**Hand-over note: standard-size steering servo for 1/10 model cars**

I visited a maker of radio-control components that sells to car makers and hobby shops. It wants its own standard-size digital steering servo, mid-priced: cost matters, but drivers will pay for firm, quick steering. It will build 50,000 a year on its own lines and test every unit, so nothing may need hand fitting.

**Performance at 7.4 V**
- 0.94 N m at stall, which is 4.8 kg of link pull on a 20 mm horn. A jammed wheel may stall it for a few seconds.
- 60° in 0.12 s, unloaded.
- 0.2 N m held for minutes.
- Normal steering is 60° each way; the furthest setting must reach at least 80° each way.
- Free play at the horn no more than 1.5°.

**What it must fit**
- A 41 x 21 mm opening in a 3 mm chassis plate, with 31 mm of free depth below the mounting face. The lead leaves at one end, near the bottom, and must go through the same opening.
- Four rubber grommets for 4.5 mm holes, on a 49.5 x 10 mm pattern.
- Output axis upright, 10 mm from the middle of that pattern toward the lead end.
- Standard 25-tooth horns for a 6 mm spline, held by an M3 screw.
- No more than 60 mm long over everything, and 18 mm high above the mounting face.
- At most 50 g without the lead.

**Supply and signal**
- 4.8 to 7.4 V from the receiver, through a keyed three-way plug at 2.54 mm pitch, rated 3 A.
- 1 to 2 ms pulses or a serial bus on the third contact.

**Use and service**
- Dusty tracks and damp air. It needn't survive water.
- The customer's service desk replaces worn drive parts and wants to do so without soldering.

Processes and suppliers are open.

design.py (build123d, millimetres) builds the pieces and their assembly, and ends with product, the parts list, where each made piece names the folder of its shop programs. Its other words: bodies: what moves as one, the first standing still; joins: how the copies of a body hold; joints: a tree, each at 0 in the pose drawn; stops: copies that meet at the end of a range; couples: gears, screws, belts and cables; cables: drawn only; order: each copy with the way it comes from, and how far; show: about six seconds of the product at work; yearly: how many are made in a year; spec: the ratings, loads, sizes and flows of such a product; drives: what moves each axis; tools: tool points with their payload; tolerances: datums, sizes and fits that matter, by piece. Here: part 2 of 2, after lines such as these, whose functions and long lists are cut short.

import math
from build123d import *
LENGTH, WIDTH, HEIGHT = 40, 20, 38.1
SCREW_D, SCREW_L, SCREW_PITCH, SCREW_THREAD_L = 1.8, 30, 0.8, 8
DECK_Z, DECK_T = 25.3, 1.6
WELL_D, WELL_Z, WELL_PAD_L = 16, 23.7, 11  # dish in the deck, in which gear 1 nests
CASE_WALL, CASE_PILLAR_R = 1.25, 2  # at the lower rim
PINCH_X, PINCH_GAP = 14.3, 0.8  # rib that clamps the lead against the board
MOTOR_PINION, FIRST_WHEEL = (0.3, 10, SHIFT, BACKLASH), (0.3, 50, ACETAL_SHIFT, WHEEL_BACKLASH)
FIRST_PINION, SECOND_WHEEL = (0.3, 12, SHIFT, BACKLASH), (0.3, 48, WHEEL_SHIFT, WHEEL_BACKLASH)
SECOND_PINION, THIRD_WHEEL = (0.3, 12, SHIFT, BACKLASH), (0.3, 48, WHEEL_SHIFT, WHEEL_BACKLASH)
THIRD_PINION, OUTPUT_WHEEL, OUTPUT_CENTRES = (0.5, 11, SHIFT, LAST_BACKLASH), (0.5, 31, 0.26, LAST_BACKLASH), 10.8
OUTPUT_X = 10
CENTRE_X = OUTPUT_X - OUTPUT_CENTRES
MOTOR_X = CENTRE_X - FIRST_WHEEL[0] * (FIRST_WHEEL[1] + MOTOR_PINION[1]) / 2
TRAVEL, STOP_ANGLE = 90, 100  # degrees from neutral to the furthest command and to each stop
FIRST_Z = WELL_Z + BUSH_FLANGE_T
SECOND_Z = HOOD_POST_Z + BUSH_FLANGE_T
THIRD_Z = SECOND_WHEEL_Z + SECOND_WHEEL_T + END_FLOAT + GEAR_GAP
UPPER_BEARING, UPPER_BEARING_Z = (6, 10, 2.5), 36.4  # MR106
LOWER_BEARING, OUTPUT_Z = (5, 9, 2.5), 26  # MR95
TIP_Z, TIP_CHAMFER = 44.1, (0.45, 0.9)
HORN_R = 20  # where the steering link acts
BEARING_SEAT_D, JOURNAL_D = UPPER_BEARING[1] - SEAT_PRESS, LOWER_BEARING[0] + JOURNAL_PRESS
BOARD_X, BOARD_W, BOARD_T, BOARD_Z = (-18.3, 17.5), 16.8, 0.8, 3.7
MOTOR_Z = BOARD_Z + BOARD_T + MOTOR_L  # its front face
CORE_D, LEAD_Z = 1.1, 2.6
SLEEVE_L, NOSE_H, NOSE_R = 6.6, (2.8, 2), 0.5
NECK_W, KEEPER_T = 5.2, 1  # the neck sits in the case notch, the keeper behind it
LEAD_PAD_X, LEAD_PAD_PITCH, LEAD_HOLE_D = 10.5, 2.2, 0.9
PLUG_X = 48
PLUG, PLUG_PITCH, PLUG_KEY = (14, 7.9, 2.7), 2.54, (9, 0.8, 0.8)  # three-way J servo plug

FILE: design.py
def lead_core(k, colour):
    """From its hole in the board, over the clamping rib, through the sleeve, to its contact in the plug."""
    return {"d": CORE_D, "finish": colour, "through": [
        ["case", [LEAD_PAD_X, k * LEAD_PAD_PITCH, BOARD_Z], [2, 0, -1]],
        ["case", [PINCH_X, k * CORE_D, BOARD_Z - PINCH_GAP / 2], [1, 0, 0]],
        ["case", [LENGTH / 2 - CASE_WALL - KEEPER_T, k * CORE_D, LEAD_Z], [1, 0, 0]],
        ["case", [LENGTH / 2 + SLEEVE_L, k * CORE_D, LEAD_Z], [1, 0, 0]],
        ["case", [PLUG_X - PLUG[0] / 2, k * CORE_D, PLUG[2] / 2], [1, 0, 0]],
        ["case", [PLUG_X, k * PLUG_PITCH, PLUG[2] / 2], [1, 0, 0]]]}


def made(folder, material, finish):
    return {"folder": folder, "material": material, "finish": finish}


def bought(name, material, finish, grams):
    return {"bought": name, "material": material, "finish": finish, "grams": grams}


def gear_joint(name, x, z):
    return {"name": name, "type": "hinge", "on": "case", "moves": name, "at": [x, 0, z], "axis": [0, 0, 1]}


ABOVE, BELOW = [0, 0, 1], [0, 0, -1]
MOTOR_NAME = "brushed DC motor 17 x 17, 7.4 V, 19500 rpm, stall 6.1 mN m at 2 A"
POT_NAME = "servo potentiometer 5k linear, 220 deg, shaft 3 with two flats"
UPPER_NAME, LOWER_NAME = "ball bearing MR106 6 x 10 x 2.5", "ball bearing MR95 5 x 9 x 2.5"

product = {
    "name": "Standard digital RC servo",
    "yearly": 50000,
    "pieces": {
        "Top cover": made("top_cover", "PA6-GF30", "#4a4a4c plastic"),
        "Middle case": made("middle_case", "PA6-GF30", "#26272a plastic"),
        "Bottom cover": made("bottom_cover", "PA6-GF30", "#4a4a4c plastic"),
        "Motor pinion": made("motor_pinion", "brass C360", "brass"),
        "First wheel": made("first_wheel", "acetal (POM)", "white plastic"),
        "First pinion": made("first_pinion", "brass C360", "brass"),
        "Second wheel": made("second_wheel", "brass C360", "brass"),
        "Second pinion": made("second_pinion", "case-hardening steel 16MnCr5", "steel"),
        "Third wheel": made("third_wheel", "alloy steel 42CrMo4", "steel"),
        "Third pinion": made("third_pinion", "case-hardening steel 16MnCr5", "steel"),
        "Pinion liner": made("pinion_liner", "phosphor bronze", "bronze"),
        "Output gear": made("output_gear", "aluminium 7075-T6", "aluminium"),
        "Pin bush": made("pin_bush", "brass C360", "brass"),
        "Coupler": made("coupler", "acetal (POM)", "white plastic"),
        "Cable sleeve": made("cable_sleeve", "TPE", "#444446 plastic"),
        "Board": made("board", "FR4", "green"),
        "Motor": bought(MOTOR_NAME, "steel", "zinc steel", 14.7),
        "Motor shaft": bought(MOTOR_NAME, "steel", "steel", 0.3),
        "Potentiometer": bought(POT_NAME, "plastic", "black plastic", 1),
        "Potentiometer shaft": bought(POT_NAME, "plastic", "black plastic", 0.2),
        "Upper bearing inner": bought(UPPER_NAME, "steel", "steel", 0.2),
        "Upper bearing outer": bought(UPPER_NAME, "steel", "steel", 0.4),
        "Lower bearing inner": bought(LOWER_NAME, "steel", "steel", 0.15),
        "Lower bearing outer": bought(LOWER_NAME, "steel", "steel", 0.35),
        "Centre pin": bought("hardened needle roller 1.5 x 14.8, gauge -8 to -10 um, steel, DIN 5402", "steel", "steel", 0.2),
        "Stop pin": bought("hardened dowel pin 1.5 m6 x 5, steel, ISO 8734", "steel", "steel", 0.07),
        "Case screw": {**bought("thread-forming screw 1.8 x 30, low pan head, cross recess", "steel", "nickel", 0.6),
                       "threads": [{"male": True, "d": SCREW_D, "pitch": -SCREW_PITCH, "from": [0, 0, SCREW_THREAD_L - SCREW_L], "to": [0, 0, -SCREW_L]}]},
        "Potentiometer screw": {"bought": "TAPPING 1.7x6"},
        "Plug": bought("servo lead with keyed J plug, 3-way, 2.54 pitch, 3 A", "plastic", "black plastic", 0.5),
    },
    "bodies": {
        "case": ["Middle case-1"],
        "output": ["Output gear-1", "Stop pin-1", "Upper bearing inner-1", "Lower bearing outer-1", "Coupler-1", "Potentiometer shaft-1"],
        "gear 3": ["Third pinion-1", "Third wheel-1", "Pinion liner-1"],
        "gear 2": ["Second pinion-1", "Second wheel-1"],
        "gear 1": ["First pinion-1", "First wheel-1"],
        "rotor": ["Motor shaft-1", "Motor pinion-1"],
    },
    # The bushes are knurled. The stubs' teeth and the coupler's flats carry the torque by their shape. The centre pin stands shut in.
    # Each ball bearing is pushed to its shoulder in the nylon by the ring that fits there; the output gear slips in and out of both.
    "joins": [
        ["Pin bush-1", "Middle case-1", "press"], ["Pin bush-2", "Top cover-1", "press"], ["Pin bush-3", "Top cover-1", "press"],
        ["Pin bush-4", "Middle case-1", "press"], ["Pinion liner-1", "Third pinion-1", "glue"],
        ["Motor pinion-1", "Motor shaft-1", "press"],
        ["First pinion-1", "First wheel-1", "press"], ["Second pinion-1", "Second wheel-1", "press"], ["Third pinion-1", "Third wheel-1", "press"],
        ["Stop pin-1", "Output gear-1", "press"], ["Coupler-1", "Potentiometer shaft-1", "press"],
        ["Upper bearing outer-1", "Top cover-1", "press"], ["Lower bearing inner-1", "Middle case-1", "press"],
        ["Motor-1", "Middle case-1", "glue"], ["Motor-1", "Board-1", "solder"], ["Potentiometer-1", "Board-1", "solder"],
    ],
    "joints": [
        {**gear_joint("output", OUTPUT_X, UPPER_BEARING_Z), "range": [-TRAVEL, TRAVEL]},
        gear_joint("gear 3", CENTRE_X, THIRD_Z),
        gear_joint("gear 2", MOTOR_X, SECOND_Z),
        gear_joint("gear 1", CENTRE_X, FIRST_Z),
        gear_joint("rotor", MOTOR_X, MOTOR_Z),
    ],
    "stops": [{"joint": "output", "at": end, "between": ["Stop pin-1", "Top cover-1"]} for end in (-STOP_ANGLE, STOP_ANGLE)],
    "couples": [
        {"follows": "gear 3", "drive": "output", "ratio": -OUTPUT_WHEEL[1] / THIRD_PINION[1], "between": ["Third pinion-1", "Output gear-1"]},
        {"follows": "gear 2", "drive": "gear 3", "ratio": -THIRD_WHEEL[1] / SECOND_PINION[1], "between": ["Second pinion-1", "Third wheel-1"]},
        {"follows": "gear 1", "drive": "gear 2", "ratio": -SECOND_WHEEL[1] / FIRST_PINION[1], "between": ["First pinion-1", "Second wheel-1"]},
        {"follows": "rotor", "drive": "gear 1", "ratio": -FIRST_WHEEL[1] / MOTOR_PINION[1], "between": ["Motor pinion-1", "First wheel-1"]},
    ],
    # Stalled behind 0.15 ohm of bridge and lead: 1.9 A, 5.8 mN m x 225 x 0.78 = 1.02 N m, a quarter of it for long.
    # Unloaded: 19500 rpm / 225 = 520 degrees a second.
    "drives": [{"joint": "output", "by": ["Motor-1", "Motor shaft-1"], "rated": 0.24, "peak": 1, "speed": 500, "brake": False}],
    "tools": [{"on": "Output gear-1", "at": [OUTPUT_X + HORN_R, 0, TIP_Z], "payload_kg": 4.8}],
    # VBAT: 4.8 to 7.4 V from the receiver, 1.9 A stalled, by the red and black cores and the 3 A plug.
    #   It feeds the H-bridge (Q1 to Q4, 5 A), which drives or short-brakes the motor through its two soldered tags.
    # +3V3: from regulator U2, 10 mA. It feeds controller U1 and the potentiometer, whose three leads stand in the board.
    # Command: pulses or serial bus, by the white core to U1.
    #   U1's firmware, which closes the position loop, keeps within TRAVEL and cuts a long stall, is left out
    # There is no holding brake, fuse or stop button: the drive ends with the supply.
    "cables": [lead_core(-1, "black plastic"), lead_core(0, "red plastic"), lead_core(1, "white plastic")],
    # The electrics go in first, with the case upside down; the lead, with its sleeve and plug, is already soldered to the board
    # The case is then turned up for the gears, which are greased (lithium grease with PTFE, NLGI 2) before the cover goes on.
    # U1 is flashed at pad TP1, under the board, before the bottom cover goes on; neutral is then stored through the white core.
    "order": [
        {"put": ["Middle case-1"]},
        {"put": ["Pin bush-1", "Pin bush-4"], "from": ABOVE, "travel": 10},
        {"put": ["Potentiometer-1", "Potentiometer shaft-1"], "from": BELOW, "travel": 30},
        {"put": ["Potentiometer screw-1", "Potentiometer screw-2"], "from": BELOW, "travel": 22},
        {"group": "motor", "steps": [{"put": ["Motor-1", "Motor shaft-1"]}, {"put": ["Motor pinion-1"], "from": ABOVE, "travel": 4}]},
        {"put": ["@motor"], "from": BELOW, "travel": 26},
        {"put": ["Board-1"], "from": BELOW, "travel": 10},
        {"group": "gear 1", "steps": [{"put": ["First wheel-1"]}, {"put": ["First pinion-1"], "from": ABOVE, "travel": 4}]},
        {"put": ["@gear 1"], "path": [[0, 0, DECK_Z - WELL_Z], [0, -WIDTH, 0]]},
        {"put": ["Centre pin-1"], "from": ABOVE, "travel": 12},
        {"put": ["Lower bearing inner-1", "Lower bearing outer-1"], "from": ABOVE, "travel": 12},
        {"put": ["Coupler-1"], "from": ABOVE, "travel": 10},
        {"group": "output", "steps": [{"put": ["Output gear-1"]}, {"put": ["Stop pin-1"], "from": ABOVE, "travel": 15}]},
        {"put": ["@output"], "from": ABOVE, "travel": 12},
        {"group": "gear 2", "steps": [{"put": ["Second wheel-1"]}, {"put": ["Second pinion-1"], "from": ABOVE, "travel": 4}]},
        {"put": ["@gear 2"], "from": ABOVE, "travel": 20},
        {"group": "gear 3", "steps": [{"put": ["Third wheel-1"]}, {"put": ["Third pinion-1"], "from": BELOW, "travel": 4},
                                      {"put": ["Pinion liner-1"], "from": ABOVE, "travel": 8}]},
        {"put": ["@gear 3"], "from": ABOVE, "travel": 18},
        {"group": "cover", "steps": [{"put": ["Top cover-1"]}, {"put": ["Pin bush-2", "Pin bush-3"], "from": BELOW, "travel": 14},
                                     {"put": ["Upper bearing inner-1", "Upper bearing outer-1"], "from": BELOW, "travel": 16}]},
        {"put": ["@cover"], "from": ABOVE, "travel": 22},
        {"put": ["Cable sleeve-1"], "from": BELOW, "travel": 6},
        {"put": ["Bottom cover-1"], "from": BELOW, "travel": 8},
        {"put": [f"Case screw-{n}" for n in (1, 2, 3, 4)], "from": BELOW, "travel": 33},
        {"put": ["Plug-1"], "from": [1, 0, 0], "travel": 10},
    ],
    "show": [
        {"move": {"output": 60}, "seconds": 1},
        {"move": {"output": -60}, "seconds": 1.5},
        {"move": {"output": TRAVEL}, "seconds": 1.5},
        {"move": {"output": -TRAVEL}, "seconds": 1.5},
        {"move": {"output": 0}, "seconds": 1},
    ],
    # The moulds are trimmed until the two bearing fits scatter evenly about their sizes as drawn.
    "tolerances": {
        "Top cover": {"features": [{"at": [OUTPUT_X + BEARING_SEAT_D / 2, 0, UPPER_BEARING_Z + UPPER_BEARING[2] / 2], "size": "JS11"}]},
        "Middle case": {"features": [{"at": [OUTPUT_X + JOURNAL_D / 2, 0, OUTPUT_Z + LOWER_BEARING[2] / 2], "size": "js11"}]},
    },
    "spec": {"grams": 43, "volts": 7.4, "loads": [{"joint": "output", "newton_metres": 0.94}]},
}
